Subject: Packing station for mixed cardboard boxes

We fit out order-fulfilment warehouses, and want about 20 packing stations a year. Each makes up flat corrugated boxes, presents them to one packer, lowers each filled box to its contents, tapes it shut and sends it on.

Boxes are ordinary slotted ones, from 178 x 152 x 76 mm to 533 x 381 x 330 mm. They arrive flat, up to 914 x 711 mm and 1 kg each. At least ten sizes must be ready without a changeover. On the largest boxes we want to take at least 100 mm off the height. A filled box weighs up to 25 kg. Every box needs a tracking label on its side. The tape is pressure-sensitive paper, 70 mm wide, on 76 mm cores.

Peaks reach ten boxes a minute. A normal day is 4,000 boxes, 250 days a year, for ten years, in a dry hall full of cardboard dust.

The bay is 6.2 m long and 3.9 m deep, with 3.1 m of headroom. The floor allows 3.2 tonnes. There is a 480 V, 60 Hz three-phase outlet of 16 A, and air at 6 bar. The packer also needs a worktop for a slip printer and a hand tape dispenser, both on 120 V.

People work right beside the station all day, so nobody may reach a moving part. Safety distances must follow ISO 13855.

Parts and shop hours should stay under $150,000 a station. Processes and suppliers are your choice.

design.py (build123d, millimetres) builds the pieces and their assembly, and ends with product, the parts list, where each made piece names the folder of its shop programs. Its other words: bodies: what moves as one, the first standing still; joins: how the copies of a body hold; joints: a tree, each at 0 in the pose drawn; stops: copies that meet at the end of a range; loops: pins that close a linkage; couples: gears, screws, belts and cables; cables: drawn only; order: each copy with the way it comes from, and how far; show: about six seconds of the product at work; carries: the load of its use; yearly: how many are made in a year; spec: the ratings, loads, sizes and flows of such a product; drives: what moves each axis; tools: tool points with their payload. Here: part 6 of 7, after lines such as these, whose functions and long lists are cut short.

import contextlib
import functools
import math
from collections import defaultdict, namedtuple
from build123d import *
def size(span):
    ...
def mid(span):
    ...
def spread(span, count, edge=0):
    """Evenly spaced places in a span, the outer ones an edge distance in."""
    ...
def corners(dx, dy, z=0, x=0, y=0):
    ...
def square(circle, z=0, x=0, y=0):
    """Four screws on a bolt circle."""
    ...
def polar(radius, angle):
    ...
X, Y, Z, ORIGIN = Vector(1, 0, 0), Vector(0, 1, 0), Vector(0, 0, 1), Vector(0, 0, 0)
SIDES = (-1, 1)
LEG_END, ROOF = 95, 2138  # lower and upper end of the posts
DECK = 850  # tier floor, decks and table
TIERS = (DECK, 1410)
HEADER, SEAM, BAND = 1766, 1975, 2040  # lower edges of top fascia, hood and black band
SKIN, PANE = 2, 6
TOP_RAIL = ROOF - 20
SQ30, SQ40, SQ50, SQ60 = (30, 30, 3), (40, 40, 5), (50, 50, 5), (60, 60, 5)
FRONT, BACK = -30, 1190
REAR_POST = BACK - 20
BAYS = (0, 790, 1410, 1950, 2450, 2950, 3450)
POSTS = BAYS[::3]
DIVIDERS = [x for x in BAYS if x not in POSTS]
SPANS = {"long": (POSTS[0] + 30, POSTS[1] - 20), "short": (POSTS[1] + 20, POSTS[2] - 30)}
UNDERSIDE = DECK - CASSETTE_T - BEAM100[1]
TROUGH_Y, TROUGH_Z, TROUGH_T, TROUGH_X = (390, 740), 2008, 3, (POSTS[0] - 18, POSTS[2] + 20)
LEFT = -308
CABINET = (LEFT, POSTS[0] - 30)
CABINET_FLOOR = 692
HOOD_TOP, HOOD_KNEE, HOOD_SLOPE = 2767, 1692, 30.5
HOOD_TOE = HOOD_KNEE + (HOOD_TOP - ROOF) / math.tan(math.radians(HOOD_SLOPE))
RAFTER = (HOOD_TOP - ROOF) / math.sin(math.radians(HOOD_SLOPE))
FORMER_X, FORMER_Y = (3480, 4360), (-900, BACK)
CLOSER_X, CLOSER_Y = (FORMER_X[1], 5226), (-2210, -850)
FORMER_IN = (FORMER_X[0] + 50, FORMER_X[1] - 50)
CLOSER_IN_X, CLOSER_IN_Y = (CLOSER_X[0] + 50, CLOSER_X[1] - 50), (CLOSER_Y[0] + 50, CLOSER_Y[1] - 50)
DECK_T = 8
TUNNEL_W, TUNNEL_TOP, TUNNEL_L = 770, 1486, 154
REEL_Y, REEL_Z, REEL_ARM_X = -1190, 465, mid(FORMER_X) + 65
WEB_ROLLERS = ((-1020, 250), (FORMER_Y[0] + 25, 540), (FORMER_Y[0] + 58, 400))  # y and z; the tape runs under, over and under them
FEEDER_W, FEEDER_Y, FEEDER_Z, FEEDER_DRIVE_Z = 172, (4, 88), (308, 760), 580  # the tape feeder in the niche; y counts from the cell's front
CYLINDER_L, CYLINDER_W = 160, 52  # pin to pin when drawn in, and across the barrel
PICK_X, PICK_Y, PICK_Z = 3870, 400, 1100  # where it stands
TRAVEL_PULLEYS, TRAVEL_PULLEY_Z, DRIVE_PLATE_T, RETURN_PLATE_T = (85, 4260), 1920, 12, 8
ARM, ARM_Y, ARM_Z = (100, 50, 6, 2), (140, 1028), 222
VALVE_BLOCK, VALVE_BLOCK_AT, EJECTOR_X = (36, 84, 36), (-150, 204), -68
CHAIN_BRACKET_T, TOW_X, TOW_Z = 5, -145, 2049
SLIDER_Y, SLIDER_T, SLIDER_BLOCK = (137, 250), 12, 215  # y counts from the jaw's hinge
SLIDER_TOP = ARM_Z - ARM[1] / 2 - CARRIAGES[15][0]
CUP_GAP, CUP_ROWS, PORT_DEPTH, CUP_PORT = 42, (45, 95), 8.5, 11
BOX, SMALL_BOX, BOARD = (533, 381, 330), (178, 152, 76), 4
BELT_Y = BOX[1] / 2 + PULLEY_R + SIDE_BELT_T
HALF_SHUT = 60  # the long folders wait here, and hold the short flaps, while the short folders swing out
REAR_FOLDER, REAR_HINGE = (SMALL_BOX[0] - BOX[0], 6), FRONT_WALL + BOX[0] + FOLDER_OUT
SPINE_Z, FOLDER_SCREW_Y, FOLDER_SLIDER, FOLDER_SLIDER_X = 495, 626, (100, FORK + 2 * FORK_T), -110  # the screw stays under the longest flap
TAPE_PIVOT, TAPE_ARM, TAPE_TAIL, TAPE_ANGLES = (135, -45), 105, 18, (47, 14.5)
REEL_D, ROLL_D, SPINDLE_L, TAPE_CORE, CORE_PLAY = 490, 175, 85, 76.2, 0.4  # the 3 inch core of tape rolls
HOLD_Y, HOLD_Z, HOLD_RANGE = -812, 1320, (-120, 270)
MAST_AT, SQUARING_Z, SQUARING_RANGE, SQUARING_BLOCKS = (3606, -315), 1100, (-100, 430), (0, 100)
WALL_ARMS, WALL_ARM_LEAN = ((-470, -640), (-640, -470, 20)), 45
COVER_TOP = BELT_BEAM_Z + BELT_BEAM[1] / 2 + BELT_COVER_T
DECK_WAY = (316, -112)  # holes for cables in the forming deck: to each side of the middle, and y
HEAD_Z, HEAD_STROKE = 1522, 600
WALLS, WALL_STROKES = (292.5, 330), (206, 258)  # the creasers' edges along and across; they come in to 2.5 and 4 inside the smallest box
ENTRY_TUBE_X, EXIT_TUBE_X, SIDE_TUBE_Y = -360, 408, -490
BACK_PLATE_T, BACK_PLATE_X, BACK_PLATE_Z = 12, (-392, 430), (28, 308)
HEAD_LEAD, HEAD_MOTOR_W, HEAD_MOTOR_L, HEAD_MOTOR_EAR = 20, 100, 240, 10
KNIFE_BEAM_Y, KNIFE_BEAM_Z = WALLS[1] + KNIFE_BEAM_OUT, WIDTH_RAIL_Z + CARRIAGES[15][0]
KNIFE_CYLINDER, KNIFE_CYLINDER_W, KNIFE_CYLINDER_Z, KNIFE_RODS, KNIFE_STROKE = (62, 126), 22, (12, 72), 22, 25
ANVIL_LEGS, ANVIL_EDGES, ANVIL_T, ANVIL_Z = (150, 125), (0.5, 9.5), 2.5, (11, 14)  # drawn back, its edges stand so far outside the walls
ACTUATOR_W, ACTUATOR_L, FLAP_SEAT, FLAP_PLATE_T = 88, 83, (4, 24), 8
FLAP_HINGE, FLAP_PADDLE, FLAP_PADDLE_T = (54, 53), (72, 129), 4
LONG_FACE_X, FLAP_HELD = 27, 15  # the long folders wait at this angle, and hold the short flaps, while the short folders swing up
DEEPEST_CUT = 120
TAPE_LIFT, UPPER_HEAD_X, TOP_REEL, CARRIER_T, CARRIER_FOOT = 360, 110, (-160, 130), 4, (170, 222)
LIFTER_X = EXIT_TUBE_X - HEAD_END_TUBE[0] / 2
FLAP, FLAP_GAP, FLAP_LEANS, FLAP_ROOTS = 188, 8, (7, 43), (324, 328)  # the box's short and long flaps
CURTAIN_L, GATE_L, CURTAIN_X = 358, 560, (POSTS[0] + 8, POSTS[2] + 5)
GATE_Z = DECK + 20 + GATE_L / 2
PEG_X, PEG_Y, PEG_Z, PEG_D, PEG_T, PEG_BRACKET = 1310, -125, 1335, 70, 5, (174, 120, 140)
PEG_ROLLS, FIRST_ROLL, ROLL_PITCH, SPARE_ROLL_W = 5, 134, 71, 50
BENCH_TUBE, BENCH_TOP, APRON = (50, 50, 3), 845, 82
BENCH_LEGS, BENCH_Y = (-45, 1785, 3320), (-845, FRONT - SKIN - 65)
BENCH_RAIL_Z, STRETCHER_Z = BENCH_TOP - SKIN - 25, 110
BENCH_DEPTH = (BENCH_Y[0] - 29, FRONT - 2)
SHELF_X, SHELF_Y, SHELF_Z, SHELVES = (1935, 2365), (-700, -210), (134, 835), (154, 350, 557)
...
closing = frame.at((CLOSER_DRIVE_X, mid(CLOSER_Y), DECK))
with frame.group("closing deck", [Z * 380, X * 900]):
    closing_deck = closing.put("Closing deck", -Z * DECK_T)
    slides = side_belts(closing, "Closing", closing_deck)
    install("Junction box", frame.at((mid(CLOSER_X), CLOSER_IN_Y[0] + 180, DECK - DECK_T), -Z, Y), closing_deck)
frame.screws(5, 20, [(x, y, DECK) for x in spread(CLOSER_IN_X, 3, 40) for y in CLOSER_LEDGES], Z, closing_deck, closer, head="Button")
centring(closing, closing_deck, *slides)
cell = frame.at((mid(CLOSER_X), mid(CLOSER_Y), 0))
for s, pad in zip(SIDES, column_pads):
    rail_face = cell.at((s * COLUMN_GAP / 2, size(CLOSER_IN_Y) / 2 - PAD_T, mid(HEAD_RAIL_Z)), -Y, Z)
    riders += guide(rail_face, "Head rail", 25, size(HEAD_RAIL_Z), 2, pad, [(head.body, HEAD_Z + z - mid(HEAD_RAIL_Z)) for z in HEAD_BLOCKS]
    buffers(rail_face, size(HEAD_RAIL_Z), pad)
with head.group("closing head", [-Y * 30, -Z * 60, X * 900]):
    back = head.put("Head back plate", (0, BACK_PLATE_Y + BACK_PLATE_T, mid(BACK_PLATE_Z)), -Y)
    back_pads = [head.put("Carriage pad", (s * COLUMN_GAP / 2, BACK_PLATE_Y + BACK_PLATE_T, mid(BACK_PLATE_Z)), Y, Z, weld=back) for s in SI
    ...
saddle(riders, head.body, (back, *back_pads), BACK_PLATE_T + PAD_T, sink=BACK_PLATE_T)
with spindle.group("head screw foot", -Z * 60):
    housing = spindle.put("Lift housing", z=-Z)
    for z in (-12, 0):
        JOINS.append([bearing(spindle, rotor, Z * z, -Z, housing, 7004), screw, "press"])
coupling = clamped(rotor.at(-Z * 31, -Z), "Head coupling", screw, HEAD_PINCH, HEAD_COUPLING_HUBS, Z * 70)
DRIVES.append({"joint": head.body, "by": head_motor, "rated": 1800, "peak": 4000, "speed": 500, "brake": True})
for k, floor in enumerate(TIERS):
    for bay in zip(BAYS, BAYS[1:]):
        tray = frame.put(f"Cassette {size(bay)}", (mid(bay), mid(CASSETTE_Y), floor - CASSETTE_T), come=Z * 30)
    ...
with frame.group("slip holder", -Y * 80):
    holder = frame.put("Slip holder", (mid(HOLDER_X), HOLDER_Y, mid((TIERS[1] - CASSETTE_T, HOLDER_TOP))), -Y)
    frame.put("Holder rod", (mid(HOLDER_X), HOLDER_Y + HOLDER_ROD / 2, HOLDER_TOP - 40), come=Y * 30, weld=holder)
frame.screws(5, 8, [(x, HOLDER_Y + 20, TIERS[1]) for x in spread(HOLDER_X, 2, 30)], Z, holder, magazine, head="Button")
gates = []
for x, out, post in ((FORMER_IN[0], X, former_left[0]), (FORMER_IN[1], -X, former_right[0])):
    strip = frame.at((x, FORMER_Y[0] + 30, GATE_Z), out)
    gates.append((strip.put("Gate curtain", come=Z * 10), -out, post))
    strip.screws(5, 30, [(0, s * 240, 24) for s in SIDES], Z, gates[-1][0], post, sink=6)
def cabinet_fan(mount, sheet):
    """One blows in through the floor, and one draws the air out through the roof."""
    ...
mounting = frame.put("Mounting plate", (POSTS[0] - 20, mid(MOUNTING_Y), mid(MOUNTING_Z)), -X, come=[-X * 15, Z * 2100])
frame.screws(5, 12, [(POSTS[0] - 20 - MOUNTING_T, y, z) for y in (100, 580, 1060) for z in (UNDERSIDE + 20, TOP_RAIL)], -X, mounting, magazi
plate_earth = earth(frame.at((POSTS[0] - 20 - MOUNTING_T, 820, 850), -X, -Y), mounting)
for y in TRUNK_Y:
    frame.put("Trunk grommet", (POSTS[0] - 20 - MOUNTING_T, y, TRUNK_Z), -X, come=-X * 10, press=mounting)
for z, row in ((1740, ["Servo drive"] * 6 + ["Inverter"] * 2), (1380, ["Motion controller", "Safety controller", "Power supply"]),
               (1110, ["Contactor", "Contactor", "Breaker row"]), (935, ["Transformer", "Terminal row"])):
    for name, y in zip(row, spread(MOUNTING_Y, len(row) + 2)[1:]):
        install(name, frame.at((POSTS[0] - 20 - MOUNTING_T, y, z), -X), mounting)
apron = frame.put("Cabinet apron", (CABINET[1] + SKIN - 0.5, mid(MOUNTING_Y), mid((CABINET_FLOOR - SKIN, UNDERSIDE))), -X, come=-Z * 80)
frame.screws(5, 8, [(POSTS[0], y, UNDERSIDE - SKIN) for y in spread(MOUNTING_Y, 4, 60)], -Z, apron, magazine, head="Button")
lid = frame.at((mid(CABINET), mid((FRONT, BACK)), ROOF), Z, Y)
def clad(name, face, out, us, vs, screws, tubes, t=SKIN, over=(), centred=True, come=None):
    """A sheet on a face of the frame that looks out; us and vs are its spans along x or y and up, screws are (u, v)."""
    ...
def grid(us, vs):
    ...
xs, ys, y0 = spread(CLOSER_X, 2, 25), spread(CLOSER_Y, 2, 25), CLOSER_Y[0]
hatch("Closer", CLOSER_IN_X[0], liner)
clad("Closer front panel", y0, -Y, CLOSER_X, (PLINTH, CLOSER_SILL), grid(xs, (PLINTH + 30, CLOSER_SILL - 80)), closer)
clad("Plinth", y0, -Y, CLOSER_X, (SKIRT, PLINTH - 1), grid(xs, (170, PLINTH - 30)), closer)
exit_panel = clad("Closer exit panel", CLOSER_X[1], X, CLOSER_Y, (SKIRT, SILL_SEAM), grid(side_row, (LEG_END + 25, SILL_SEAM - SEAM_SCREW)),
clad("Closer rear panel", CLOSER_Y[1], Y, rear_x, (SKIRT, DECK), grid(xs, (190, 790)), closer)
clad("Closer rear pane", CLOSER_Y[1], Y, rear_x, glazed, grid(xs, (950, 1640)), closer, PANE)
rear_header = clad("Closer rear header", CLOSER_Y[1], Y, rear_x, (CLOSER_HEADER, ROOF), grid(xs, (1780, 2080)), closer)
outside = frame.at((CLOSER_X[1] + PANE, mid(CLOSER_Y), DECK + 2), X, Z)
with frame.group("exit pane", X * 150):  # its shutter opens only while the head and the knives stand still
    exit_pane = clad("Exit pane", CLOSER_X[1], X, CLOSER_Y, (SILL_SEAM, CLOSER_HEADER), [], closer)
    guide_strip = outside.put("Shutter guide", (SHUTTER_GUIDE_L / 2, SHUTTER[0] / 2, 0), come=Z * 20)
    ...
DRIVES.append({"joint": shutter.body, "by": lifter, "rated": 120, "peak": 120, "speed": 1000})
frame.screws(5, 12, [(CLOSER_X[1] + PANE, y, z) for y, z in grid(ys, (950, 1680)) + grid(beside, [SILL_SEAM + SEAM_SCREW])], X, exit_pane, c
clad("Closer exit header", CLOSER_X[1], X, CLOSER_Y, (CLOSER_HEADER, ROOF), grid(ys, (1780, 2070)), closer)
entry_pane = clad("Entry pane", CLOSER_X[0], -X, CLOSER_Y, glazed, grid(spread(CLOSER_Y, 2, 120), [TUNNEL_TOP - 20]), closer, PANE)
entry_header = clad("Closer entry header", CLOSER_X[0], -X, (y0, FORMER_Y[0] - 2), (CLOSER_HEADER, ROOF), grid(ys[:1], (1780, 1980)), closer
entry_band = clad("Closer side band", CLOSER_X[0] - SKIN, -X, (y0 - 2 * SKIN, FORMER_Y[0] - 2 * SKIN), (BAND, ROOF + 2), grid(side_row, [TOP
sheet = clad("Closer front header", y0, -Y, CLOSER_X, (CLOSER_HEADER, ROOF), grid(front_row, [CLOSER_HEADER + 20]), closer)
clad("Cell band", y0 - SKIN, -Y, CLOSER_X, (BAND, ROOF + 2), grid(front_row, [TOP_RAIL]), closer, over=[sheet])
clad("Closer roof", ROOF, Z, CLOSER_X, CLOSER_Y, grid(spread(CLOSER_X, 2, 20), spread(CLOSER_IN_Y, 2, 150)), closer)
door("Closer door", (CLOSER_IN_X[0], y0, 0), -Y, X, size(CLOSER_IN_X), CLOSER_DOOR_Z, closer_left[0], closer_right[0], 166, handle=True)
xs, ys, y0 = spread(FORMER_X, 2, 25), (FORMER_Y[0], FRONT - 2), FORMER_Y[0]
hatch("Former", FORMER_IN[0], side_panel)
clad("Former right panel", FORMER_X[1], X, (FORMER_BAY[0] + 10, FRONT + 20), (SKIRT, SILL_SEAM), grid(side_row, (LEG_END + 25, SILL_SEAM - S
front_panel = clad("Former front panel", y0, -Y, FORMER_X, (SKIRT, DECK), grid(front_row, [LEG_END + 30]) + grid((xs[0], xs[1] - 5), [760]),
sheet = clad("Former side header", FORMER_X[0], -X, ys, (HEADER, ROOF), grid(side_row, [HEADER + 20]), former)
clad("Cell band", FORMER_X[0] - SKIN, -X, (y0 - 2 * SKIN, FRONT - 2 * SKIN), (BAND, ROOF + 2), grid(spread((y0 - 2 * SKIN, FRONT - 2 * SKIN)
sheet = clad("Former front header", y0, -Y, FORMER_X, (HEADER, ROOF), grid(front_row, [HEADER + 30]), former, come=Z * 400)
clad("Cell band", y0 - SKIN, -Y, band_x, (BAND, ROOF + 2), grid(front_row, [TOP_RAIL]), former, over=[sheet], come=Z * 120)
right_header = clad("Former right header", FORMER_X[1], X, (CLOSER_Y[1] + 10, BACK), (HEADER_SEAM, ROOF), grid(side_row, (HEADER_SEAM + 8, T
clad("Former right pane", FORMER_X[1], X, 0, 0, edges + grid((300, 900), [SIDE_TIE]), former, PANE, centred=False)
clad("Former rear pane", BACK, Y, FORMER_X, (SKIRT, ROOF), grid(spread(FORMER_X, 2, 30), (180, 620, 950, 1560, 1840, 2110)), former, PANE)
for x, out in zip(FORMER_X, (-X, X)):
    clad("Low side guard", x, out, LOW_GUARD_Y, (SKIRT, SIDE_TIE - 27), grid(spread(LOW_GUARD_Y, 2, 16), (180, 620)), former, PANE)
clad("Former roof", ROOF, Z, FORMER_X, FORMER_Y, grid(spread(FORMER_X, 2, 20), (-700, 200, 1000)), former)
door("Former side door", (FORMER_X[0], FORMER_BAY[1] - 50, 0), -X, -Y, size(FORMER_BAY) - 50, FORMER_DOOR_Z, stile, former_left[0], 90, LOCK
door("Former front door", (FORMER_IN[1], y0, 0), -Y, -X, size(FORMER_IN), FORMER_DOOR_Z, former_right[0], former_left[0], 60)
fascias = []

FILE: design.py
for span, xs in SPANS.items():
    row = spread(xs, 3, 40)
    fascias += [clad(f"{span.title()} lower fascia", FRONT, -Y, xs, (UNDERSIDE - 2, DECK), grid(row, [BEAM_Z[0] - 25]), magazine),
                clad(f"{span.title()} middle fascia", FRONT, -Y, xs, (TIERS[1] - MID_FASCIA, TIERS[1]), grid(row, [BEAM_Z[1] - 25, BEAM_Z[1] + 25]), magazine)]
    clad(f"{span.title()} top fascia", FRONT, -Y, xs, (HEADER, SEAM - 1), grid(row, [HEADER + 22]), magazine)

# Cabinet, hood and the band along the magazine
ends, stiles = (FRONT + 20, REAR_POST), (LEFT + 20, CABINET[1] - 20)
cabinet_screws = [(stiles[0], z) for z in (900, 1400, 1900)] + [(stiles[1], CABINET_FLOOR + 20)]
cabinet_floor = frame.put("Cabinet floor", (mid(CABINET), mid(ends), CABINET_FLOOR), -Z, Y)
frame.screws(5, 8, [(stiles[0], y, CABINET_FLOOR - SKIN) for y in (300, 860)] + [(mid(CABINET), y, CABINET_FLOOR - SKIN) for y in ends], -Z,
             cabinet_floor, magazine, head="Button")
clad("Cabinet front", FRONT, -Y, CABINET, (CABINET_FLOOR, SEAM - 1), cabinet_screws, magazine)
cabinet_back = clad("Cabinet back", BACK, Y, CABINET, (CABINET_FLOOR, SEAM - 1), cabinet_screws, magazine)
clad("Hood end", LEFT, -X, ends, (SEAM + 2, HOOD_TOP), grid(ends, (2050, 2680)), magazine)
ridge = grid(spread((LEFT, HOOD_KNEE), 3, 120), [HOOD_TOP - 20])
hood_front = clad("Hood side", FRONT, -Y, 0, 0, ridge, magazine, centred=False)
hood_back = frame.put("Hood side", (0, BACK + SKIN, 0), -Y, come=Y * 100)
frame.screws(5, 8, [(x, BACK + SKIN, z) for x, z in ridge + grid((-200, 300, 600, 1400, 1880, 2100, 2700), [TOP_RAIL])], Y, hood_back, magazine, head="Button")
crown_x = (HOOD_TOE + SKIN, FORMER_X[0] - SKIN)
crown_screws = grid(spread(crown_x, 2, 100), [TOP_RAIL])
crown = clad("Crown", FRONT, -Y, crown_x, (SEAM, ROOF), [], magazine, come=Z * 200)
clad("Crown", BACK, Y, crown_x, (SEAM, ROOF), crown_screws, magazine)
clad("Name strip", FRONT - SKIN, -Y, 0, BAND, grid((-200, 300), [TOP_RAIL]), magazine, over=[hood_front], centred=False)
clad("Left band", FRONT - SKIN, -Y, 0, BAND, grid((600, 1400, 1880), [TOP_RAIL]), magazine, over=[hood_front], centred=False)
clad("Right band", FRONT - SKIN, -Y, (BAND_JOINT + 1, FORMER_X[0] - 2 * SKIN), (BAND, ROOF + 2), grid((2100, 2700), [TOP_RAIL]) + crown_screws, magazine, over=[hood_front, crown], come=Z * 800)
clad("Hood roof", HOOD_TOP, Z, (LEFT - SKIN, HOOD_KNEE), ends, grid(spread((LEFT, HOOD_KNEE), 3, 200), ends), magazine)
slope = frame.at((HOOD_KNEE, mid(ends), HOOD_TOP), Z.rotate(Axis.Y, HOOD_SLOPE), X.rotate(Axis.Y, HOOD_SLOPE))
slope.screws(5, 8, corners(RAFTER - 400, size(ends), SKIN, RAFTER / 2), Z, slope.put("Hood slope", (RAFTER / 2 - 1, 0, 0)), magazine, head="Button")
clad("Magazine roof", ROOF, Z, (HOOD_TOE + 7, FORMER_X[0] - 1), ends, grid(spread(crown_x, 2, 160), ends), magazine)

# Rear guards and the floor of the picker's lane
for span, xs in SPANS.items():
    floor = frame.put(f"{span.title()} lane floor", (mid(xs), mid(LANE_FLOOR_Y), UNDERSIDE - SKIN), come=-Z * 120)
    frame.screws(5, 8, [(x, REAR_POST, UNDERSIDE - SKIN) for x in spread(xs, 4, 150)], -Z, floor, magazine, head="Button")
for span, xs, posts in (("Long", (MAGAZINE_X[0], POSTS[1]), (POSTS[0], DIVIDERS[0], DIVIDERS[1], POSTS[1] - 10)), ("Short", (POSTS[1], MAGAZINE_X[1]), (POSTS[1] + 10, *DIVIDERS[2:], POSTS[2]))):
    clad(f"{span} rear pane", BACK, Y, xs, (UNDERSIDE, SEAM), grid(posts, (950, 1560, 1840)), magazine, PANE)


# The reel under the table, and the roller that leads its tape to the feeder
stud = frame.at((REEL_ARM_X - SQ40[0] / 2, *WEB_ROLLERS[0]), -X)
stud.screws(8, 60, [(0, 0, -SQ40[0])], -Z, roller_hanger, stud.put("Web roller", come=Z * 20))
reel(frame.at((REEL_ARM_X - SQ40[0] / 2, REEL_Y, REEL_Z), -X, -Y), reel_arm, SQ40[0], "Reel flange", "Lower tape", "Reel bar")


# What the cabinet's skin carries, then its cover
for name, z, t, gap in (("Isolator", ISOLATOR_Z, 8, 50), ("Mains inlet", INLET_Z, 4, 60)):
    outside = frame.at((mid(CABINET), BACK + SKIN, z), Y)
    outside.screws(4, t + 8, corners(gap, gap, t)[::3], Z, (outside.put(name, come=Z * 80), cabinet_back), nuts=t + SKIN, room=60)
cabinet_fan(frame.at((mid(CABINET), mid(ends) - VENT_OFF, CABINET_FLOOR)), cabinet_floor)
clad("Cabinet cover", LEFT, -X, ends, (CABINET_FLOOR, SEAM - 2), grid(ends, (800, 1350, 1880)), magazine)

# Light curtains of the tiers
for x, post in zip(CURTAIN_X, fronts[::2]):
    for floor in TIERS:
        strip = frame.at((x, FRONT, floor + CURTAIN_L / 2), -Y)
        strip.screws(5, 30, [(0, s * 150, 24) for s in SIDES], Z, strip.put("Light curtain", come=[-X * 10, Z * 60]), post, sink=6)

# Grommets where the trunk cables and the air hose pass a sheet
frame.put("Trunk grommet", (FORMER_X[1] + SKIN, CLOSER_Y[1] + TRUNK_OFF, TRUNK_Z), X, come=X * 10, press=right_header)
frame.put("Trunk grommet", (CLOSER_X[0] + TRUNK_OFF, CLOSER_Y[1] + SKIN, TRUNK_Z), Y, come=Y * 10, press=rear_header)
frame.put("Wide grommet", (FORMER_IN[0], *AIR_HOLE), -X, come=-X * 10, press=side_panel)

# Air unit and stop buttons
air = frame.at((FORMER_X[0], -620, DECK - 25), -X)
air.screws(5, 12, [(s * 90, 0, 3) for s in SIDES], Z, air.put("Air unit", come=Z * 20), former, head="Button")
buttons = [frame.at((CLOSER_X[1] + PANE, CLOSER_Y[1] - 25, 1150), X), frame.at((CLOSER_X[0], CLOSER_Y[0] + 25, 1150), -X)]  # at the exit and at the table
for button, post, under in zip(buttons, (closer_right[1], closer_left[0]), ([exit_pane], [])):
    button.screws(4, 30, [(0, s * 29, 18) for s in SIDES], Z, [button.put("Stop button", come=Z * 20), *under], post, sink=18)
buttons[0].holes(6, PANE + 6, [ORIGIN], Z, exit_pane, ())

# Peg with spare tape rolls
peg = frame.at((PEG_X, FRONT - SKIN, PEG_Z), -Y)
with peg.group("roll peg", Z * 30):
    bracket = peg.put("Peg bracket")
    bar = peg.put("Roll peg", (PEG_T, 0, FRONT - SKIN - PEG_Y), X, weld=bracket)
peg.screws(5, 12, [(x, 45, PEG_T) for x in (40, 80, 120)], Z, (bracket, fascias[1]), magazine, head="Button")
for k in range(PEG_ROLLS):
    frame.put("Tape roll", (PEG_X + FIRST_ROLL + k * ROLL_PITCH, PEG_Y, PEG_Z - (TAPE_CORE - PEG_D) / 2), X, come=X * 400, rests=bar)

# Benches: one welded frame under two tops, with the shelves, the bin and the hoop
with frame.group("benches", -Y * 1000):
    legs = [[frame.put("Bench leg", (x, y, 0), come=None if k or j else Z * 100) for j, y in enumerate(BENCH_Y)] for k, x in enumerate(BENCH_LEGS)]
    wall_rail = rail("Bench wall rail", (BENCH_LEGS[0] - 25, FRONT - SKIN - 20, BENCH_TOP - SKIN - 20), X, *(pair[1] for pair in legs))
    front_rails = []
    for k, span in enumerate(("Long", "Short")):
        front_rails.append(rail(f"{span} bench rail", (BENCH_LEGS[k] + 25, BENCH_Y[0], BENCH_RAIL_Z), X, legs[k][0], legs[k + 1][0]))
        rail(f"{span} bench rail", (BENCH_LEGS[k] + 25, BENCH_Y[1], STRETCHER_Z), X, legs[k][1], legs[k + 1][1])
    for k, z in ((0, STRETCHER_Z), (2, STRETCHER_Z), (0, BENCH_RAIL_Z), (1, BENCH_RAIL_Z), (2, BENCH_RAIL_Z)):
        rail("Bench cross rail", (BENCH_LEGS[k], BENCH_Y[0] + 25, z), Y, *legs[k])
    ribs = [rail("Bench rib", (x, BENCH_Y[0] + 25, BENCH_RAIL_Z), Y, front_rails[x > BENCH_LEGS[1]], wall_rail) for x in BENCH_RIBS]
    sides = [frame.put("Shelf side", (x - s * SKIN, mid(SHELF_Y), mid(SHELF_Z)), X * s, come=X * s * 20, weld=rib) for s, x, rib in zip(SIDES, SHELF_X, ribs[2:])]
    shelves = [frame.put("Shelf", (mid(SHELF_X), mid(SHELF_Y) - 1, z - SKIN), come=-Y * 520, weld=sides) for z in SHELVES]
    frame.put("Shelf back", (mid(SHELF_X), SHELF_Y[1], mid((SHELF_Z[0], BIN_Z[1] - 2))), Y, come=Y * 30, weld=sides)
    walls = [frame.put("Bin side", (SHELF_X[1], y, BIN_Z[0]), -Y, come=-Z * 30, weld=(sides[1], ribs[4])) for y in (BIN_Y[0] + SKIN, BIN_Y[1])]
    frame.put("Bin floor", (mid((SHELF_X[1], BIN_FOOT - 2)), mid(BIN_Y), BIN_Z[0]), come=-Z * 30, weld=walls)
    up = Vector(BIN_MOUTH - BIN_FOOT, 0, size(BIN_Z)).normalized()
    frame.put("Bin slope", (mid((BIN_FOOT, BIN_MOUTH)), mid(BIN_Y), mid(BIN_Z)), up.cross(Y), up, come=-up.cross(Y) * 30, weld=walls)
    tops = [frame.put(name, (mid(xs), mid(BENCH_DEPTH), BENCH_TOP - SKIN), weld=(front, wall_rail))
            for name, xs, front in zip(("Long bench top", "Short bench top"), ((BENCH_LEGS[0] - 29, BENCH_LEGS[1]), (BENCH_LEGS[1], BENCH_LEGS[2] + 29)), front_rails)]
    frame.put("Bag hoop", (HOOP_X[0], HOOP_Y, HOOP_Z), come=-Z * 50, weld=ribs[1])
frame.screws(5, 50, [(x, FRONT - SKIN - 40, BENCH_TOP - SKIN - 22) for x in (200, 1650, 3150)], -Y, (wall_rail, *fascias[::2]), magazine, head="Button", room=60)
for name, turn, wide, z, shelf in zip(("Large carton", "Medium carton", "Large carton"), (X, X, Y), CARTONS, SHELVES, shelves):
    frame.put(name, (SHELF_X[1] - 4 - wide / 2, SHELF_Y[0] + 20 + CARTONS[0 if turn == Y else -1] / 2, z), x=turn, come=-Y * 500, rests=shelf)
frame.put("Printer", (*PRINTER_AT, BENCH_TOP), come=-Y * 200, rests=tops[1])
frame.put("Dispenser body", (*DISPENSER_AT, BENCH_TOP), come=-Y * 200, rests=tops[0])
for s in SIDES:
    frame.put("Dispenser side", (DISPENSER_AT[0] + s * (DISPENSER_W + DISPENSER_SIDE) / 2, DISPENSER_AT[1], BENCH_TOP), come=None)

# Packing table, tunnel and operator panel
(x0, x1), (y0, y1) = TABLE_X, TABLE_Y
with frame.group("packing table", [-X * 30, -Y * 1400]):
    leg = frame.put("Table leg", (x0 + 19, y0 + 19, 0))
    edge_rail = rail("Table side rail", (x0 + 19, y0 + 4, TABLE_RAIL_Z), Y, leg)
    wall_rail = frame.put("Table side rail", (x1 - 15, y0 + 4, TABLE_RAIL_Z), Y, come=Z * 60)
    rails = [rail("Table cross rail", (x0 + 34, y, TABLE_RAIL_Z), X, edge_rail, wall_rail) for y in (y0 + 19, mid(TABLE_Y), y1 - 15)]
    table_top = frame.put("Table top", (mid(TABLE_X), mid(TABLE_Y), DECK - SKIN), weld=(edge_rail, wall_rail, rails[0]))
frame.screws(5, 50, [(x, y1 - 30, TABLE_RAIL_Z - 3) for x in spread(TABLE_X, 2, 150)], -Y, (rails[2], front_panel), former_sill, head="Button")
frame.screws(5, 50, [(x1 - 30, y, TABLE_RAIL_Z) for y in spread(TABLE_Y, 2, 200)], -X, wall_rail, entry[1], head="Button")
mouth = frame.at((CLOSER_X[0] - PANE - TUNNEL_L / 2, mid(CLOSER_Y), 0))

with mouth.group("tunnel", -X * 200):
    roof = mouth.put("Tunnel roof", Z * (TUNNEL_TOP - SKIN))
    cheeks = [mouth.put("Tunnel cheek", (0, s * (TUNNEL_W / 2 - SKIN), mid((DECK, TUNNEL_TOP))), Y * s, weld=roof) for s in SIDES]
    for s, cheek in zip(SIDES, cheeks):  # the closing cell's light curtain stands in the tunnel's mouth
        strip = mouth.at((TUNNEL_R + 18 - TUNNEL_L / 2, s * (TUNNEL_W / 2 - SKIN), GATE_Z), -Y * s)
        strip.screws(5, 12, [(0, e * 200, -SKIN) for e in SIDES], -Z, cheek, strip.put("Gate curtain", come=Z * 40), head="Button")
    eye = mouth.at((10, 40, TUNNEL_TOP - SKIN), -Z, Y)
    eye.screws(4, 30, [(s * 15, 0, -SKIN) for s in SIDES], -Z, (roof, eye.put("Stack sensor", come=Z * 10)), nuts=SKIN + 20)
mouth.screws(5, 20, [(TUNNEL_L / 2 - SKIN, y, TUNNEL_TOP - 22) for y in (-280, 0, 280)], -X, (roof, entry_pane), lintel, head="Button", aside=-Z * 60)
root = frame.at((CLOSER_X[0] - 2 * SKIN, PANEL_AT[1], PANEL_ARM_Z), -X)
swivel = frame.at(PANEL_AT).joint("panel swivel", "hinge", ORIGIN, Z, (-PANEL_SWING, PANEL_SWING))
panel_arm, coupling = root.put("Panel arm"), swivel.put("Panel swivel", come=None)
JOINTS[-1]["holds_by"] = [panel_arm, coupling]
STOPS += [{"joint": swivel.body, "at": s * PANEL_SWING, "between": [coupling, panel_arm]} for s in SIDES]
root.screws(8, 25, [(s * 46, TOP_RAIL - PANEL_ARM_Z, 10) for s in SIDES], Z, (panel_arm, entry_band, entry_header), closer)
pendant = swivel.at(ORIGIN, Z, X.rotate(Axis.Z, -PANEL_TURN))
housing = pendant.put("Operator panel", come=-Z * 10)
pendant.put("Screen", come=None, glue=housing)  # its maker bonds the glass in
for row in (square(84, 8)[::2], square(84, 8)[1::2]):
    swivel.screws(6, 20, row, Z, coupling, housing)


# The box, whose flaps bend at their creases
folded = {f"flap {k + 1}": 90 + FLAP_LEANS[k // 2] for k in range(4)}
carton = cell.at(Z * DECK).joint("box", "slide", ORIGIN, X, (-1600, 750), loose=True, after={"box feeler": FEELER_SWING, "exit shutter": SHUTTER_STROKE, **folded})
carton.put("Box", come=-X * 1600)
for k, (out, (name, angle)) in enumerate(zip((-X, X, -Y, Y), folded.items())):
    crease, (rise, lean) = out * (BOX[k // 2] - BOARD) / 2 + Z * (FLAP_ROOTS[k // 2] + BOARD / 2), polar(1, FLAP_LEANS[k // 2])
    flap = carton.joint(name, "hinge", crease, out.cross(Z), (0, angle))
    JOINTS[-1]["flexes"] = flap.put(("Short flap", "Long flap")[k // 2], crease, out.cross(Z), Z * rise + out * lean, come=None)

# The feeler hangs on a hinge behind the tunnel's brow; a sensor under the roof sees it rise
brow = mouth.at((SKIN + HINGE_PIN - TUNNEL_L / 2, 0, FEELER_Z), -Y, -Z)
pendulum = brow.joint("box feeler", "hinge", ORIGIN, Z, (0, FEELER_SWING), holds_by="load")
with brow.group("box feeler", [Y * 10, X * 80]):
    sheet = pendulum.put("Box feeler", (FEELER[1] / 2 - 2.9, -HINGE_PIN, 0), -Y, Z)
    fixed, moving = brow.put("Hinge frame leaf", come=Y * 20), pendulum.put("Hinge door leaf", come=None)
    pendulum.screws(5, 20, [(22, -HINGE_PIN - SKIN, dz) for dz in (-16, 16)], -Y, (sheet, moving), head="Button", nuts=HINGE_T + SKIN)
brow.screws(5, 20, [(-19, -HINGE_PIN - SKIN, dz) for dz in (-16, 16)], -Y, (roof, fixed), head="Button", nuts=HINGE_T + SKIN)


#
# Rails   480 V, 3 phases and earth, 10 A: inlet, isolator, breakers, two safety contactors in series, drives and inverters with their own filters
#         24 V, 20 A: power supply behind a breaker of its own, then eight electronic branch breakers and the terminal row:
#         drives' logic and brakes 6 A, controllers 2 A, safety 2 A, bus ports with islands and shifter 6 A and with panel 3 A, junction boxes with tape feeder 4 A, labeller 6 A, fan 1 A
#         120 V, 12 A: transformer behind a breaker of its own, to the printer and the tape dispenser
#         earth: inlet to the terminal row's earth bar; from there to the mounting plate, each frame and each motor
#         air, 6 bar: service unit with dump valve to both valve islands and the picker's valve block
# Servos  one hybrid cable each: 4 x 1.5 mm2 for 18 A peak, brake pair, encoder pair
#         drive 1: travel, lift, both with brake     drive 2: reach, hold-down, both with brake     drive 3: forming and closing centring
#         drive 4: closing head with brake, knife width     drive 5: both knife lengths     drive 6: rear folder, squaring gate with brake
#         the tape shifter has its own 24 V driver, 3 A peak, on the bus behind the head island
#         mains, bus, and 24 V with the two safe-torque-off channels run from drive to drive and on to the inverters
# Belts   inverter 1: forming pair, inverter 2: closing pair, through the cells' junction boxes, which also count their encoders
# Valves  deck island, 8 of 12: bottom folders, wall arms left and right, tamp, exit shutter; picker's block: tilt, jaw and the ejectors' air;
#         head island, 9 of 12: top folders, knives, tape lift; the long folders have 5/3 valves, and stop at a middle switch
# Inputs  head island, 22 of 32: its cylinders' switches and the fill sensors; stack sensor and vacuum switches: picker's block;
#         labeller and tape feeder: forming junction box; the sensors of box guide and feeler: closing junction box;
#         islands, block and operator panel: one cable each from the motion controller, with bus and 24 V
# Stop    two stop buttons, three door locks, the shutter's switch and four light curtains: 20 of the safety controller's 32 inputs, on two channels.
#         The drives brake at their peak force (safe stop 1); then it takes their torque off, sets the brakes, opens both contactors and dumps the air.
#         Curtains of 14 mm need 2000 mm/s x the time to stop. The travel stops in 0.085 s, 170 mm: in the magazine the reach is safely
#         limited to -110, which keeps the jaw 200 behind them. The closing cell's curtain stands 155 before the head, which stops in 0.043 s.
#         Beside the forming cell's curtain the hold-down runs at a safely limited 140 N.
ORANGE, GREEN, GREY, BLUE, BLACK, EARTH = (f"{colour} rubber" for colour in ("#d9731a", "#3fa45b", "grey", "#2f6fd0", "black", "#b5c21c"))
BARREL = {drive["joint"]: drive["by"][0] for drive in DRIVES}
BODY_OF = {copy: body for body, held in BODIES.items() for copy in held}


def via(body, *points, lane=None):
    """Points on one body; the nine lanes keep the cables of a bundle side by side."""
    shift = ORIGIN if lane is None else Vector(lane % 3 - 1, lane // 3 - 1, (lane + lane // 3) % 3 - 1) * LANE
    return [(body, Vector(p) + shift) for p in points]


def plug(copy, at, out, lead=45):
    """A socket on a piece, and the straight length in front of it."""
    mount = Mount(BODY_OF[copy], place_of(copy))
    return via(mount.body, mount.point(at), mount.point(Vector(at) + out * lead))


def terminal(copy, u=0, lead=60):
    _, h, d = DEVICES[copy.rsplit("-", 1)[0]]
    return plug(copy, (u, 10 - h / 2, d + 8), Z, lead)


def in_cabinet(copy, u=0):
    start = terminal(copy, u)[0]
    return [start, ("frame", Vector(WIRING_X, start[1].Y, start[1].Z))]


def servo_plug(copy, flange_w=60, length=100):
    return plug(copy, (flange_w / 2 + 12, 0, 32 - length), X)


def cable(d, finish, start, *rest):
    """From one plug along runs of points to another, with every corner rounded."""
    way = start + sum(rest[:-1], []) + rest[-1][::-1]
    legs = [b - a for (_, a), (_, b) in zip(way, way[1:])]
    through = [[*way[0], legs[0].normalized()]]
    for k, (body, corner) in enumerate(way[1:-1]):
        before, after = legs[k].normalized(), legs[k + 1].normalized()
        back = min(4 * d * math.tan(math.radians(before.get_angle(after)) / 2), legs[k].length * (0.49 if k else 0.95), legs[k + 1].length * (0.49 if k + 2 < len(legs) else 0.95))
        through += [[body, corner - before * back, before], [body, corner + after * back, after]] if back > 0.5 else [[body, corner, after]]
    CABLES.append({"d": d, "finish": finish, "through": through + [[*way[-1], legs[-1].normalized()]]})


def trough(lane, to_x, y=TRUNK_Y[0]):
    return via("frame", (WIRING_X, y, TRUNK_Z), (to_x, y, TRUNK_Z), lane=lane)


def in_post(unit, inward, post, aside=0):
    """From the back of a device into its post, along inside it past the screws, and out through the grommet."""
    wall, centre = place_of(unit).position, WAY_OUT[post][0]
    frame.holes(8, PANE + 6, [wall], -inward, post, ())
    run = wall + inward * (25 + aside)
    detour = [run + Z * 60, (run.X, run.Y, centre.Z - 120), centre - Z * 60] if aside else []
    return via("frame", wall, wall + inward * (25 if aside else (centre - wall).dot(inward)), *detour, *WAY_OUT[post])


# Cabinet
x, y = mid(CABINET), BACK - 130
cable(12, BLACK, plug("Mains inlet-1", (0, 0, -25), -Z, BACK + SKIN - 25 - y), plug("Isolator-1", (0, 0, -70), -Z, BACK + SKIN - 70 - y))
cable(10, BLACK, plug("Isolator-1", (10.5, 0, -60), X, x - 10.5 - WIRING_X), in_cabinet("Breaker row-1", -80))
for a, u, b in (("Breaker row-1", -30, "Contactor-2"), ("Contactor-2", 12, "Contactor-1"), ("Contactor-1", 12, "Servo drive-1"), ("Breaker row-1", 30, "Power supply-1"), ("Breaker row-1", 80, "Transformer-1"),
                *((f"Servo drive-{k}", -12, f"Servo drive-{k + 1}") for k in range(1, 6)), ("Servo drive-6", -12, "Inverter-1"), ("Inverter-1", -12, "Inverter-2")):
    cable(10, BLACK, in_cabinet(a, u), in_cabinet(b))

cable(6, GREY, in_cabinet("Power supply-1", -12), in_cabinet("Breaker row-1", 110))
cable(6, GREY, in_cabinet("Breaker row-1", 130), in_cabinet("Terminal row-1", -150))
for k, b in enumerate(("Safety controller-1", "Motion controller-1"), 2):
    cable(6, GREY, in_cabinet("Terminal row-1", 100 * k - 150), in_cabinet(b, -12))
for a, b in (("Safety controller-1", "Contactor-1"), ("Safety controller-1", "Contactor-2"), ("Motion controller-1", "Safety controller-1")):
    cable(6, GREEN, in_cabinet(a, 25), in_cabinet(b, -12))
row = [f"Servo drive-{k}" for k in range(1, 7)] + ["Inverter-1", "Inverter-2"]
for source, colour, u in (("Motion controller-1", GREEN, -22), ("Safety controller-1", GREY, -30), ("Terminal row-1", GREY, 31)):
    for a, b in zip([source, *row], row):
        cable(4, colour, in_cabinet(a, u), in_cabinet(b, u))
cable(4, GREY, in_cabinet("Terminal row-1", 190), via("frame", (WIRING_X, 400, 780)), plug("Cabinet fan-2", (0, 58, 25), Z))
end = plug("Cabinet fan-1", (VENT_PITCH / 2 * (1 - VENT_SLOTS % 2), 57.5, 0), -Z, 90)
cable(4, GREY, in_cabinet("Terminal row-1", 180), via("frame", (WIRING_X, end[1][1].Y, end[1][1].Z - 60)), end)
for unit, socket, top, u, way in (("Printer-1", (100, 170, 45), tops[1], -40, LEAD_Y[1]), ("Dispenser body-1", (0, DISPENSER_BACK, 45), tops[0], 40, LEAD_Y[0])):
    lead = plug(unit, socket, Y, 40)
    x, y, _ = lead[1][1]
    grommet((x, y, BENCH_TOP), Z, top)
    grommet((CABINET[1] + SKIN - 0.5, way, LEAD_Z), X, apron)
    cable(6, BLACK, lead, via("frame", (x, y, LEAD_Z), (x, way, LEAD_Z), (WIRING_X + 20, way, LEAD_Z), (WIRING_X + 20, way, LEAD_Z + 60)), in_cabinet("Transformer-1", u))

# Picker: a chain lies in the trough, a second hangs beside the mast, and a loop follows the slider
(x, y), z = (PICK_X, CHAIN_Y), PICK_Z + ARM_Z
on_slider = lambda body, *points: via(body, *(Vector(p) + Vector(PICK_X, PICK_Y, PICK_Z) for p in points))
cable(10, ORANGE, in_cabinet("Servo drive-1", 24), trough(4, TRAVEL_PULLEYS[0], TRUNK_Y[1]), plug("Travel motor-1", (0, 278, -129), -Z, 200))
chain_start, chain_end = via("frame", (CHAIN_X + ANCHOR[0], y[0], TRUNK_Z), (CHAIN_X + 200, y[0], TRUNK_Z)), via("travel", (x + TOW_X, y[1], TRUNK_Z), (x + LIFT_CHAIN_X[0] + 20, y[1], OVER_LIP_Z))
cable(24, BLACK, via("frame", (CHAIN_X, y[0], TRUNK_Z)), via("frame", *((CHAIN_X - 100, at, TRUNK_Z) for at in y)), chain_end[:1])
for lane, source in enumerate((in_cabinet("Servo drive-1", 12), in_cabinet("Servo drive-2", 12), in_cabinet("Motion controller-1", 82))):
    cable(8 + 2 * (lane < 2), (ORANGE, ORANGE, GREY)[lane], source, trough(3 * lane, CHAIN_X + 200), chain_start)
cable(10, ORANGE, chain_end, servo_plug("Lift motor-1", 80, 255))
lift_end = via("lift", *((x + LIFT_CHAIN_X[1], LIFT_CHAIN_Y, z + up) for up in (0, OVER_MOTOR)), (x - 256, 965, z + OVER_MOTOR), (x - 305, 930, z + 10))
cable(18, BLACK, chain_end, via("travel", (x + LIFT_CHAIN_X[0], LIFT_CHAIN_Y, OVER_LIP_Z), *((x + dx, LIFT_CHAIN_Y, LIFT_CHAIN_Z) for dx in LIFT_CHAIN_X)), lift_end[:1])
cable(10, ORANGE, lift_end, via("lift", (x - 305, 855, z)), plug(reach_motor[0], (42, 0, -131), X, 78))
valves = lambda at, out, lead=45: plug("Valve block-1", at, out, lead)
for d, colour, down in ((10, BLUE, 28), (6, GREY, 12)):
    level = PICK_Z + SLIDER_TOP - SLIDER_T - down
    cable(d, colour, lift_end, via("lift", (x - 300, 820, z + 10), (x - 300, 660, level), (x - 300, 390, level)), valves((-8, VALVE_BLOCK[1] / 2, down), Y, 172))
for unit, half, d, colour, down in (("Ejector-1", 19, 6, BLUE, 24), ("Ejector-2", 19, 6, BLUE, 24), ("Ejector-1", 19, 4, GREY, 9), ("Ejector-2", 19, 4, GREY, 9), ("Stack sensor-1", 20, 4, GREY, 9)):
    end = plug(unit, (-half, 0, down), -X)[:1]
    cable(d, colour, valves((VALVE_BLOCK[0] / 2, PICK_Y + VALVE_BLOCK_AT[1] - end[0][1].Y, down), X)[:1], end)
for k, s in enumerate(SIDES):  # each ejector serves one row of cups on both jaws; the upper row stays off for the lowest boxes
    outlet = plug(f"Ejector-{k + 1}", (0, 0, 36), Z, 30 + 12 * k)
    cable(6, BLUE, outlet, on_slider("reach", (EJECTOR_X, 149, 4)), on_slider("tilt", (s * CUP_GAP / 2, 149, 4)), plug(f"Hose fitting-{k + 1}", (0, 0, 14), Z, 19))
    cable(6, BLUE, outlet, on_slider("tilt", (EJECTOR_X, 0, 70 + 8 * k)), on_slider("jaw", (EJECTOR_X, -170, 70 + 8 * k)), plug(f"Hose fitting-{4 - k}", (0, 0, 14), Z, 25 + 15 * k))
for d, colour, down in ((6, BLUE, 24), (4, GREY, 9)):
    end = plug("Ejector-3", (19, 0, down), X)[:1]
    cable(d, colour, valves((-VALVE_BLOCK[0] / 2, PICK_Y + VALVE_BLOCK_AT[1] - end[0][1].Y, down), -X)[:1], end)
for k, lead in enumerate((45, 24)):
    cable(6, BLUE, plug("Ejector-3", (4 - 8 * k, 0, 36), Z, 40 - 16 * k), plug(f"Cup stem-{k + 1}", (16, 0, 60), X, lead))
cable(6, BLUE, valves((0, -19, VALVE_BLOCK[2]), Z, 60), plug(tilt_actuator[0], (-44, -13, -46), -X, 50))
cable(6, BLUE, valves((9, VALVE_BLOCK[1] / 2, 20), Y, 130), plug(BARREL["jaw"], (CYLINDER_W / 2, 0, 90), X, 35))

# Forming cell
down = lambda lane, hole: via("frame", (*hole, TRUNK_Z), (*hole, UNDER_DECK), lane=lane)
left_way, right_way = ((mid(FORMER_X) + x, DECK_WAY[1]) for x in (-DECK_WAY[0], DECK_WAY[0]))
cable(10, GREEN, in_cabinet("Inverter-1", 15), trough(1, left_way[0]), down(1, left_way), terminal("Junction box-1", 0))
cable(10, GREEN, in_cabinet("Safety controller-1", 0), trough(4, left_way[0]), down(4, left_way), terminal("Junction box-1", 20))
cable(10, GREEN, in_cabinet("Servo drive-3", 12), trough(7, left_way[0]), down(7, left_way), via("frame", (right_way[0] + 68, left_way[1], UNDER_DECK)), servo_plug("Setting motor-2"))
cable(10, GREEN, in_cabinet("Servo drive-6", 12), trough(6, right_way[0]), down(6, right_way), via("frame", (right_way[0], FOLDER_SCREW_Y + 398, UNDER_DECK - 60)), servo_plug("Setting motor-1"))
cable(6, GREEN, in_cabinet("Motion controller-1", 58), trough(0, right_way[0]), down(0, right_way), terminal("Valve island-1", 50))
cable(10, ORANGE, in_cabinet("Servo drive-2", 24), trough(2, mid(FORMER_X) + 100), plug("Hold motor-1", (143, 0, 42), Z, 70))
cable(8, GREY, terminal("Junction box-1", 40), terminal("Valve island-1", 40))
cable(10, BLUE, plug("Air unit-1", (-80, -68, 34), -X, AIR_HOLE[0] + 540), via("frame", (FORMER_IN[0] + 30, AIR_HOLE[0], AIR_HOLE[1] + 2), (FORMER_IN[0] + 30, AIR_HOLE[0] + 150, UNDER_DECK - 30)), terminal("Valve island-1", -40, 100))
cable(4, GREY, plug("Air unit-1", (-80, -75.5, 20), -X, AIR_HOLE[0] + 540), via("frame", (FORMER_IN[0] + 30, AIR_HOLE[0], AIR_HOLE[1] - 5.5), (FORMER_IN[0] + 30, -200, UNDER_DECK)), terminal("Junction box-1", -30))
cable(10, BLUE, terminal("Valve island-1", -20), down(3, right_way)[::-1], via("frame", (right_way[0], TRUNK_Y[0] + 40, TRUNK_Z), (CHAIN_X + 300, TRUNK_Y[0] + 40, TRUNK_Z)), chain_start)
for colour, source, lane, z in ((GREY, terminal("Junction box-1", -40), 5, 260), (BLUE, terminal("Valve island-1", -48), 2, 200)):
    cable(6, colour, source, down(lane, right_way)[1:], via("frame", (*right_way, DECK + 100), lane=lane), plug("Labeller-1", (20, 40, z), Y))
cable(10, ORANGE, in_cabinet("Servo drive-6", 24), trough(8, left_way[0] + 160), via("frame", (left_way[0] + 160, MAST_AT[1] - 20, TRUNK_Z)), plug(squaring_motor[0], (42, 0, -131), X, 85))
for k, (s, way, lane) in enumerate(zip(SIDES, (left_way, right_way), (5, 8))):  # one valve a side; the hose arches over to the belt, and runs on from arm to arm
    names, x, low = WALL_ARM_NAMES[:2] if s < 0 else WALL_ARM_NAMES[:1:-1], mid(FORMER_X) + s * (BELT_Y + 15), DECK + COVER_TOP + 8
    port = lambda name, e: plug(BARREL[name], (17, e * s * CYLINDER_W / 2, 100), Y * e * s, 45)
    arch = via("frame", (*way, UNDER_DECK), (*way, DECK + 420), lane=lane) + via(("forming centring", "forming centring twin")[k], (x - s * 30, way[1], DECK + 420), (x - s * 30, way[1], low + 130))
    cable(8, BLUE, terminal("Valve island-1", 22 + 4 * k), arch, via(arch[-1][0], (x, way[1], low), (x, -370, low)) if s < 0 else [], port(names[0], -s))
    for a, b in zip(names, names[1:]):
        far = abs(place_of(BARREL[a]).position.Y - place_of(BARREL[b]).position.Y) > 300
        cable(8, BLUE, port(a, -1), via(arch[-1][0], (x, -80, low), (x, -370, low)) if far else [], port(b, 1))
cable(4, GREY, terminal("Junction box-1", -20), via("frame", (left_way[0] - 40, -200, UNDER_DECK + 30), (left_way[0] - 40, FORMER_Y[0] + 60, UNDER_DECK + 30)), plug(feeder, (-FEEDER_W, 60, UNDER_DECK + 30), -X))
round_well = (via("frame", (right_way[0] - 30, 100, UNDER_DECK), (right_way[0] - 30, 500, UNDER_DECK)) + via("rear folder", *((mid(FORMER_X) + x, REAR_HINGE + 195, UNDER_DECK + 10) for x in (240, 0))),
              via("frame", (left_way[0], -60, UNDER_DECK + 10)), [], [])
for k, way in enumerate(round_well):
    cable(8, BLUE, terminal("Valve island-1", 10 * k - 10, 70), way, plug(f"Cylinder barrel-{k + 1}", (CYLINDER_W / 2, 0, 80), X, 70))
for k in range(4):
    cable(10, BLACK, terminal(f"Junction box-{1 + k // 2}", 15 * k - 30, 200 if k < 2 else 300), plug(f"Belt motor-{k + 1}", (-82, 0, -200), -Z, 140))

# Closing cell: the bundle crosses behind the corner; a chain hangs to the head
corner = CLOSER_X[0] + TRUNK_OFF, CLOSER_Y[1] + TRUNK_OFF
across = lambda lane: via("frame", (CLOSER_X[0] - TRUNK_OFF, corner[1], TRUNK_Z), (*corner, TRUNK_Z), (corner[0], CLOSER_Y[1] - 60, TRUNK_Z), lane=lane)
wall_run = lambda lane: via("frame", (corner[0], CLOSER_Y[1] - 27, TRUNK_Z - 250), (corner[0], CLOSER_Y[1] - 27, UNDER_DECK), (corner[0], CLOSER_Y[1] - 160, UNDER_DECK), lane=lane)
for lane, source, colour, end in ((0, in_cabinet("Inverter-2", 15), BLACK, terminal("Junction box-2", 40)), (1, in_cabinet("Safety controller-1", -25), GREY, terminal("Junction box-2", -45)),
                                  (2, in_cabinet("Servo drive-3", 24), ORANGE, servo_plug("Setting motor-3")), (3, in_cabinet("Servo drive-4", 12), ORANGE, servo_plug("Head motor-1", HEAD_MOTOR_W, HEAD_MOTOR_L))):
    cable(10, colour, source, trough(lane, CLOSER_X[0] - TRUNK_OFF, TRUNK_Y[2]), across(lane), wall_run(lane), end)
x, y = mid(CLOSER_X) + HEAD_CHAIN_X[1], mid(CLOSER_Y) + HEAD_CHAIN_Y
on_head = lambda *points, body="closing head": via(body, *(Vector(p) + Vector(mid(CLOSER_X), mid(CLOSER_Y), HEAD_Z) for p in points))
chain_start, chain_end = via("frame", (x, y, TRUNK_Z - 60), (x, y, TRUNK_Z)), on_head(*((HEAD_CHAIN_X[0], HEAD_CHAIN_Y, z) for z in (BACK_PLATE_Z[1], 420)))
cable(22, BLACK, via("frame", (x, y, TRUNK_Z - 60 - CHAIN_BRACKET_T)), via("frame", (x, y, HEAD_CHAIN_Z), (x - size(HEAD_CHAIN_X), y, HEAD_CHAIN_Z)), on_head((HEAD_CHAIN_X[0], HEAD_CHAIN_Y, BACK_PLATE_Z[1] - CHAIN_BRACKET_T)))
for lane, source, colour in ((4, in_cabinet("Servo drive-4", 24), ORANGE), (5, in_cabinet("Servo drive-5", 12), ORANGE), (6, in_cabinet("Servo drive-5", 24), ORANGE), (7, in_cabinet("Motion controller-1", 88), GREY), (8, None, BLUE)):
    start = source + trough(lane, CLOSER_X[0] - TRUNK_OFF, TRUNK_Y[2]) if source else terminal("Valve island-1", -30) + down(4, right_way)[::-1]
    cable(10, colour, start, across(lane)[:2], via("frame", (corner[0], CLOSER_Y[1] - 100, TRUNK_Z), (x, CLOSER_Y[1] - 100, TRUNK_Z), lane=lane), chain_start)
cable(6, GREY, in_cabinet("Motion controller-1", 70), trough(5, CLOSER_X[0] - TRUNK_OFF), across(4)[:2], via("frame", (corner[0], PANEL_AT[1], PANEL_CABLE_Z), (CLOSER_X[0] - SKIN * 2, PANEL_AT[1], PANEL_CABLE_Z))[::-1])
frame.holes(12, 2 * SKIN, [(CLOSER_X[0] - 2 * SKIN, PANEL_AT[1], PANEL_CABLE_Z)], -X, (entry_band, entry_header), ())

start = plug("Shutter cylinder-1", (-(SHUTTER_STROKE + sum(RODLESS[16][2:])) / 2, 0, 13), -X, 50)
y = start[0][1].Y
grommet((CLOSER_X[1] + SKIN, y, SHUTTER_HOSE_Z), X, exit_panel)
behind = via("frame", *((CLOSER_X[1] + x, y, SHUTTER_HOSE_Z) for x in (38, -30)), *((x, CLOSER_IN_Y[1] - 25, UNDER_DECK + 20) for x in (CLOSER_X[1] - 75, corner[0] + LANE)))
cable(6, BLUE, start, behind, via("frame", (corner[0] + LANE, CLOSER_Y[1] - 27, UNDER_DECK + 20)), wall_run(5)[:1], across(5)[::-1], down(7, right_way), terminal("Valve island-1", 30))
cable(4, GREY, plug("Shutter cylinder-1", (-(SHUTTER_STROKE + sum(RODLESS[16][2:])) / 2, 8, 13), -X, DECK + 22 - SHUTTER_HOSE_Z + 20),
      via("frame", (CLOSER_X[1] - 30, y - 8, SHUTTER_HOSE_Z - 20), (CLOSER_X[1] - 30, CLOSER_IN_Y[0] + 180, UNDER_DECK)), terminal("Junction box-2", -20))
grommet((CLOSER_X[1] + SKIN, y - 8, SHUTTER_HOSE_Z - 20), X, exit_panel)

# On the head, what goes to the front beam passes over the ends of the frame, outside the tape carrier's way;
# what goes to the rear beam lies in a loop above it, which opens as the beam comes in
socket = lambda k: plug(f"Setting motor-{k}", (42, 0, -68), X, 70)
cable(10, ORANGE, chain_end, on_head((60, 480, 456), (ENTRY_TUBE_X + 60, 480, 456)), socket(4))
cable(10, ORANGE, chain_end, on_head((200, 470, 545), (EXIT_TUBE_X, 470, 545), (EXIT_TUBE_X, -200, 545)), socket(5))
cable(10, ORANGE, chain_end, on_head((HEAD_CHAIN_X[0], 460, 510), (HEAD_CHAIN_X[0], 230, 510), (EXIT_TUBE_X - 10, 230, 496)), socket(6))
island = lambda u, lead=28: terminal("Valve island-2", u, lead)
rise = lambda u, z=480: island(u) + on_head((ISLAND_X + u, 452, z))
for d, colour, u in ((10, BLUE, 48), (6, GREY, 36)):
    cable(d, colour, chain_end, on_head((60, 452, 420 + u)), rise(u, 420 + u))
cable(6, BLUE, rise(26, 560), on_head((LIFTER_X - 18, 400, 596)), plug("Lifter body-1", (240, RODLESS[25][0] / 2, 18), Y, 60))
outside_beam, level = KNIFE_BEAM_Y + 42, 117
for k, s in enumerate(SIDES):
    beam, first = ("knife width", "knife width twin")[k], 2 * k + 1
    ports = [plug(f"Knife cylinder-{first + j}", (110, e * s * KNIFE_CYLINDER_W / 2, 42), Y * e * s, 40) for j, e in enumerate(SIDES)]
    ports += [plug(f"Vane actuator-{n + 1}", (ACTUATOR_W / 2, 0, -40), X, level - FLAP_HINGE[1] - ACTUATOR_W / 2) for n in (k + 1, k + 3)]
    for j, port in enumerate(ports):
        u, (body, end) = 16 - 28 * k - 7 * j, port[1]
        x = end.X - mid(CLOSER_X)
        over = rise(u, 480 + 7 * j) + on_head((-300, 452, 480 + 7 * j), (-300, -200, 480 + 7 * j)) + on_head(*((-150 - 8 * j, -outside_beam, z) for z in (480, level + 7 * j)), body=beam)
        slack = rise(u, 520 + 7 * j) + on_head(*((at, 290, 520 + 7 * j) for at in (ISLAND_X + u, 8 * j - 110))) + on_head(*((8 * j - 110, outside_beam, z + 7 * j) for z in (520, level)), body=beam)
        cable(6, BLUE, over if s < 0 else slack, on_head((x, s * outside_beam, level), body=body), port)
cable(4, GREY, island(-46), on_head((ENTRY_TUBE_X, 452, 150)), plug("Fill sensor-4", (22, 0, 10), X, 80))
cable(4, GREY, plug("Fill sensor-4", (-22, 0, 10), -X)[:1], plug("Fill sensor-3", (22, 0, 10), X)[:1])
cable(6, GREY, rise(42, 570), on_head((LIFTER_X - 8, 400, 605), (LIFTER_X - 8, 58, 605), (LIFTER_X - 8, 58, 340), (LIFTER_X - 98, 58, 340)), plug("Shifter body-1", (58, 0, -44), -Z, 31))

# The guide's sensors: their leads run back along it, and through the deck beside the door
hole = Vector(CLOSER_IN_X[0] + 60, CLOSER_IN_Y[0] + 80, DECK)
grommet(hole, Z, closing_deck, "Wide grommet", 18)
frame.holes(18, DECK_T, [hole], Z, closing_deck, ())
for k, s in enumerate(SIDES):
    start = plug(f"Fill sensor-{k + 1}", (-22, 0, 10 + 5 * s), -X, 55)
    (body, end), x = start[1], hole.X + 3 * s
    cable(4, GREY, start, via(body, (hole.X + 200, end.Y, end.Z)), via("frame", (x, end.Y + 90, end.Z), (x, hole.Y, end.Z), (x, hole.Y, UNDER_DECK)), terminal("Junction box-2", 26 + 6 * k))

# Guards: their cables run inside the posts
for k, post in enumerate((fronts[0], fronts[0], fronts[2], fronts[2])):
    way = in_post(f"Light curtain-{k + 1}", Y, post, aside=17)
    x = mid(BAYS[:2] if k < 2 else BAYS[-2:])
    cable(5, GREY, way, via("frame", (x, TROUGH_Y[0] - 40, TOP_RAIL), (x, TRUNK_Y[0], TOP_RAIL)), trough(8, x - 150)[::-1], in_cabinet("Safety controller-1", 8 * k - 36))
round_motors = {former_left[0]: via("frame", (FORMER_IN[0] + 20, -740, UNDER_DECK), (FORMER_IN[0] + 45, -200, UNDER_DECK)),
                closer_right[1]: via("frame", (CLOSER_X[1] - 25, CLOSER_IN_Y[0] + 180, UNDER_DECK - 10)),
                former_right[0]: via("frame", (FORMER_IN[1], DECK_WAY[1], UNDER_DECK - 20)), closer_left[1]: via("frame", (CLOSER_IN_X[0] + 45, CLOSER_IN_Y[0] + 180, UNDER_DECK))}
for unit, inward, post in (("Stop button-1", -X, closer_right[1]), ("Door lock-2", -Y, former_left[0]), ("Door lock-3", -X, former_left[0]), ("Stop button-2", X, closer_left[0]), ("Door lock-1", X, closer_right[0]), *gates):
    cable(5, GREY, in_post(unit, inward, post), round_motors.get(post, []), terminal(f"Junction box-{1 + (post in closer)}", -52))

for k, s in enumerate(SIDES):
    start = plug(f"Gate curtain-{k + 3}", (0, -GATE_L / 2, 15), -Y, GATE_Z - GATE_L / 2 - GATE_LEAD_Z)
    x, y, _ = start[0][1]
    grommet((x, y, DECK), Z, table_top)
    grommet((CLOSER_IN_X[0], y - s * 25, GATE_LEAD_Z), -X, liner)
    cable(5, GREY, start, via("frame", (x + 80, y - s * 25, GATE_LEAD_Z), (CLOSER_IN_X[0] + 30, y - s * 25, GATE_LEAD_Z), (CLOSER_IN_X[0] + 30, CLOSER_IN_Y[0] + 180, UNDER_DECK)), terminal("Junction box-2", 52))

x, y, _ = start[0][1]
grommet((x + 30, y, DECK), Z, table_top)
grommet((CLOSER_IN_X[0], y, GATE_LEAD_Z), -X, liner)
cable(4, GREY, plug("Stack sensor-2", (20, 0, 9), X), via("frame", (x + 30, y, TUNNEL_TOP - 11), (x + 30, y, GATE_LEAD_Z), (CLOSER_IN_X[0] + 38, y, GATE_LEAD_Z), (CLOSER_IN_X[0] + 38, CLOSER_IN_Y[0] + 180, UNDER_DECK)), terminal("Junction box-2", 46))

# Earth leads
lug_end = lambda lug, lead=40: plug(lug, (17, 0, 2.5), X, lead)
cable(4, EARTH, plug("Mains inlet-1", (-14, 0, -25), -Z, 60), in_cabinet("Terminal row-1", -200))
for k, lug in enumerate((earths[0], plate_earth)):
    cable(4, EARTH, lug_end(lug), in_cabinet("Terminal row-1", 10 * k - 190))
for k, lug in enumerate(earths[1:]):
    cable(4, EARTH, lug_end(lug), terminal(f"Junction box-{k + 1}", 55, 90))

# ================================================================ One cycle: a blank is fetched, opened and folded while a box is cut and closed

def together(names, value):
    return dict.fromkeys(names, value)


SHORT_FLAPS, LONG_FLAPS, TOP_SHORT, TOP_LONG = ([f"{where} folder {k}" for k in pair] for where in ("bottom", "top") for pair in ((1, 2), (3, 4)))
KNIVES, LENGTHS = [f"knife {k}" for k in range(1, 5)], ["knife length 1", "knife length 2"]
ARMS = ["upper tape arm 1", "upper tape arm 2"]
belts = lambda cell, turn: {f"{cell} belt 1": turn, f"{cell} belt 2": turn}
flaps = lambda k, angle: together([f"flap {2 * k + 1}", f"flap {2 * k + 2}"], FLAP_LEANS[k] + angle)
walls = [wall - side / 2 - 1 for wall, side in zip(WALLS, BOX)]  # the creasers come in to 1 from the box
on_box = DECK + FLAP_ROOTS[1] + BOARD + 1 - HEAD_Z
at_tips = DECK + FLAP_ROOTS[1] + FLAP + 2 - ANVIL_Z[0] - HEAD_Z  # the creasers still hold the flaps, and the anvils pass over them
SHOW += [{"move": move, "seconds": seconds} for seconds, move in (
    (0.8, {"travel": mid(BAYS[3:5]) - PICK_X, **together(SHORT_FLAPS + LONG_FLAPS, 90), **together(WALL_ARM_NAMES, 90 - WALL_ARM_LEAN), "hold-down": HOLD_RANGE[1], "closing head": on_box + 60}),
    (0.6, {"lift": -200, "reach": -100, "rear folder": -200, "squaring gate": SQUARING_RANGE[0], "knife width": walls[1], **together(LENGTHS, walls[0]), **flaps(0, 0), **flaps(1, 0)}),
    (0.4, {"lift": 0, "reach": 0, "rear folder": 0, "closing head": at_tips}),
    (0.2, together(KNIVES, KNIFE_STROKE)),
    (0.8, {"travel": -240, "closing head": on_box, "tape shift": DEEPEST_CUT}),
    (0.2, {"tilt": 25, **together(KNIVES, KNIFE_STROKE - 4)}),
    (0.5, {"tilt": 90, **together(KNIVES, KNIFE_STROKE), "closing head": at_tips, "tape shift": 0}),
    (0.2, {"jaw": -25, **together(KNIVES, 0)}),
    (0.5, {"jaw": -90, "closing head": on_box}),
    (0.4, {**together(SHORT_FLAPS, 0), **together(TOP_SHORT, 90), **flaps(0, 90)}),
    (0.2, {**together(LONG_FLAPS, HALF_SHUT), **together(TOP_LONG, FLAP_HELD), **flaps(1, FLAP_HELD)}),
    (0.4, {**together(SHORT_FLAPS, 90), **together(TOP_SHORT + LENGTHS, 0)}),
    (0.4, {**together(LONG_FLAPS, 0), **together(TOP_LONG, 90), **flaps(1, 90)}),
    (0.5, {"forming centring": 40, "tamp": 55, **together(WALL_ARM_NAMES, -WALL_ARM_LEAN), "hold-down": 150, "box": -255, **belts("closing", -465)}),
    (0.6, {"tamp": 0, "squaring gate": SQUARING_RANGE[1], **belts("forming", 360), "tape lift": TAPE_LIFT, "exit shutter": SHUTTER_STROKE, "tilt": 0, "jaw": 0}),
    (0.2, together(ARMS, TAPE_ANGLES[0] - TAPE_ANGLES[1])),
    (1.1, {**belts("forming", 1080), "box": 650, **belts("closing", 1180)}))]

if __name__ == "__main__":
    assembly = Compound(children=[
        PLACES["Front leg"][0] * make_front_leg(),  # Front leg-1
        *copies("Foot plate", make_foot_plate()),  # Foot plate
        PLACES["Middle leg"][0] * make_middle_leg(),  # Middle leg-1
        PLACES["End post"][0] * make_end_post(),  # End post-1
        *copies("Rear leg", make_rear_leg()),  # Rear leg
        PLACES["Rear middle leg"][0] * make_rear_middle_leg(),  # Rear middle leg-1
        PLACES["Rear end post"][0] * make_rear_end_post(),  # Rear end post-1
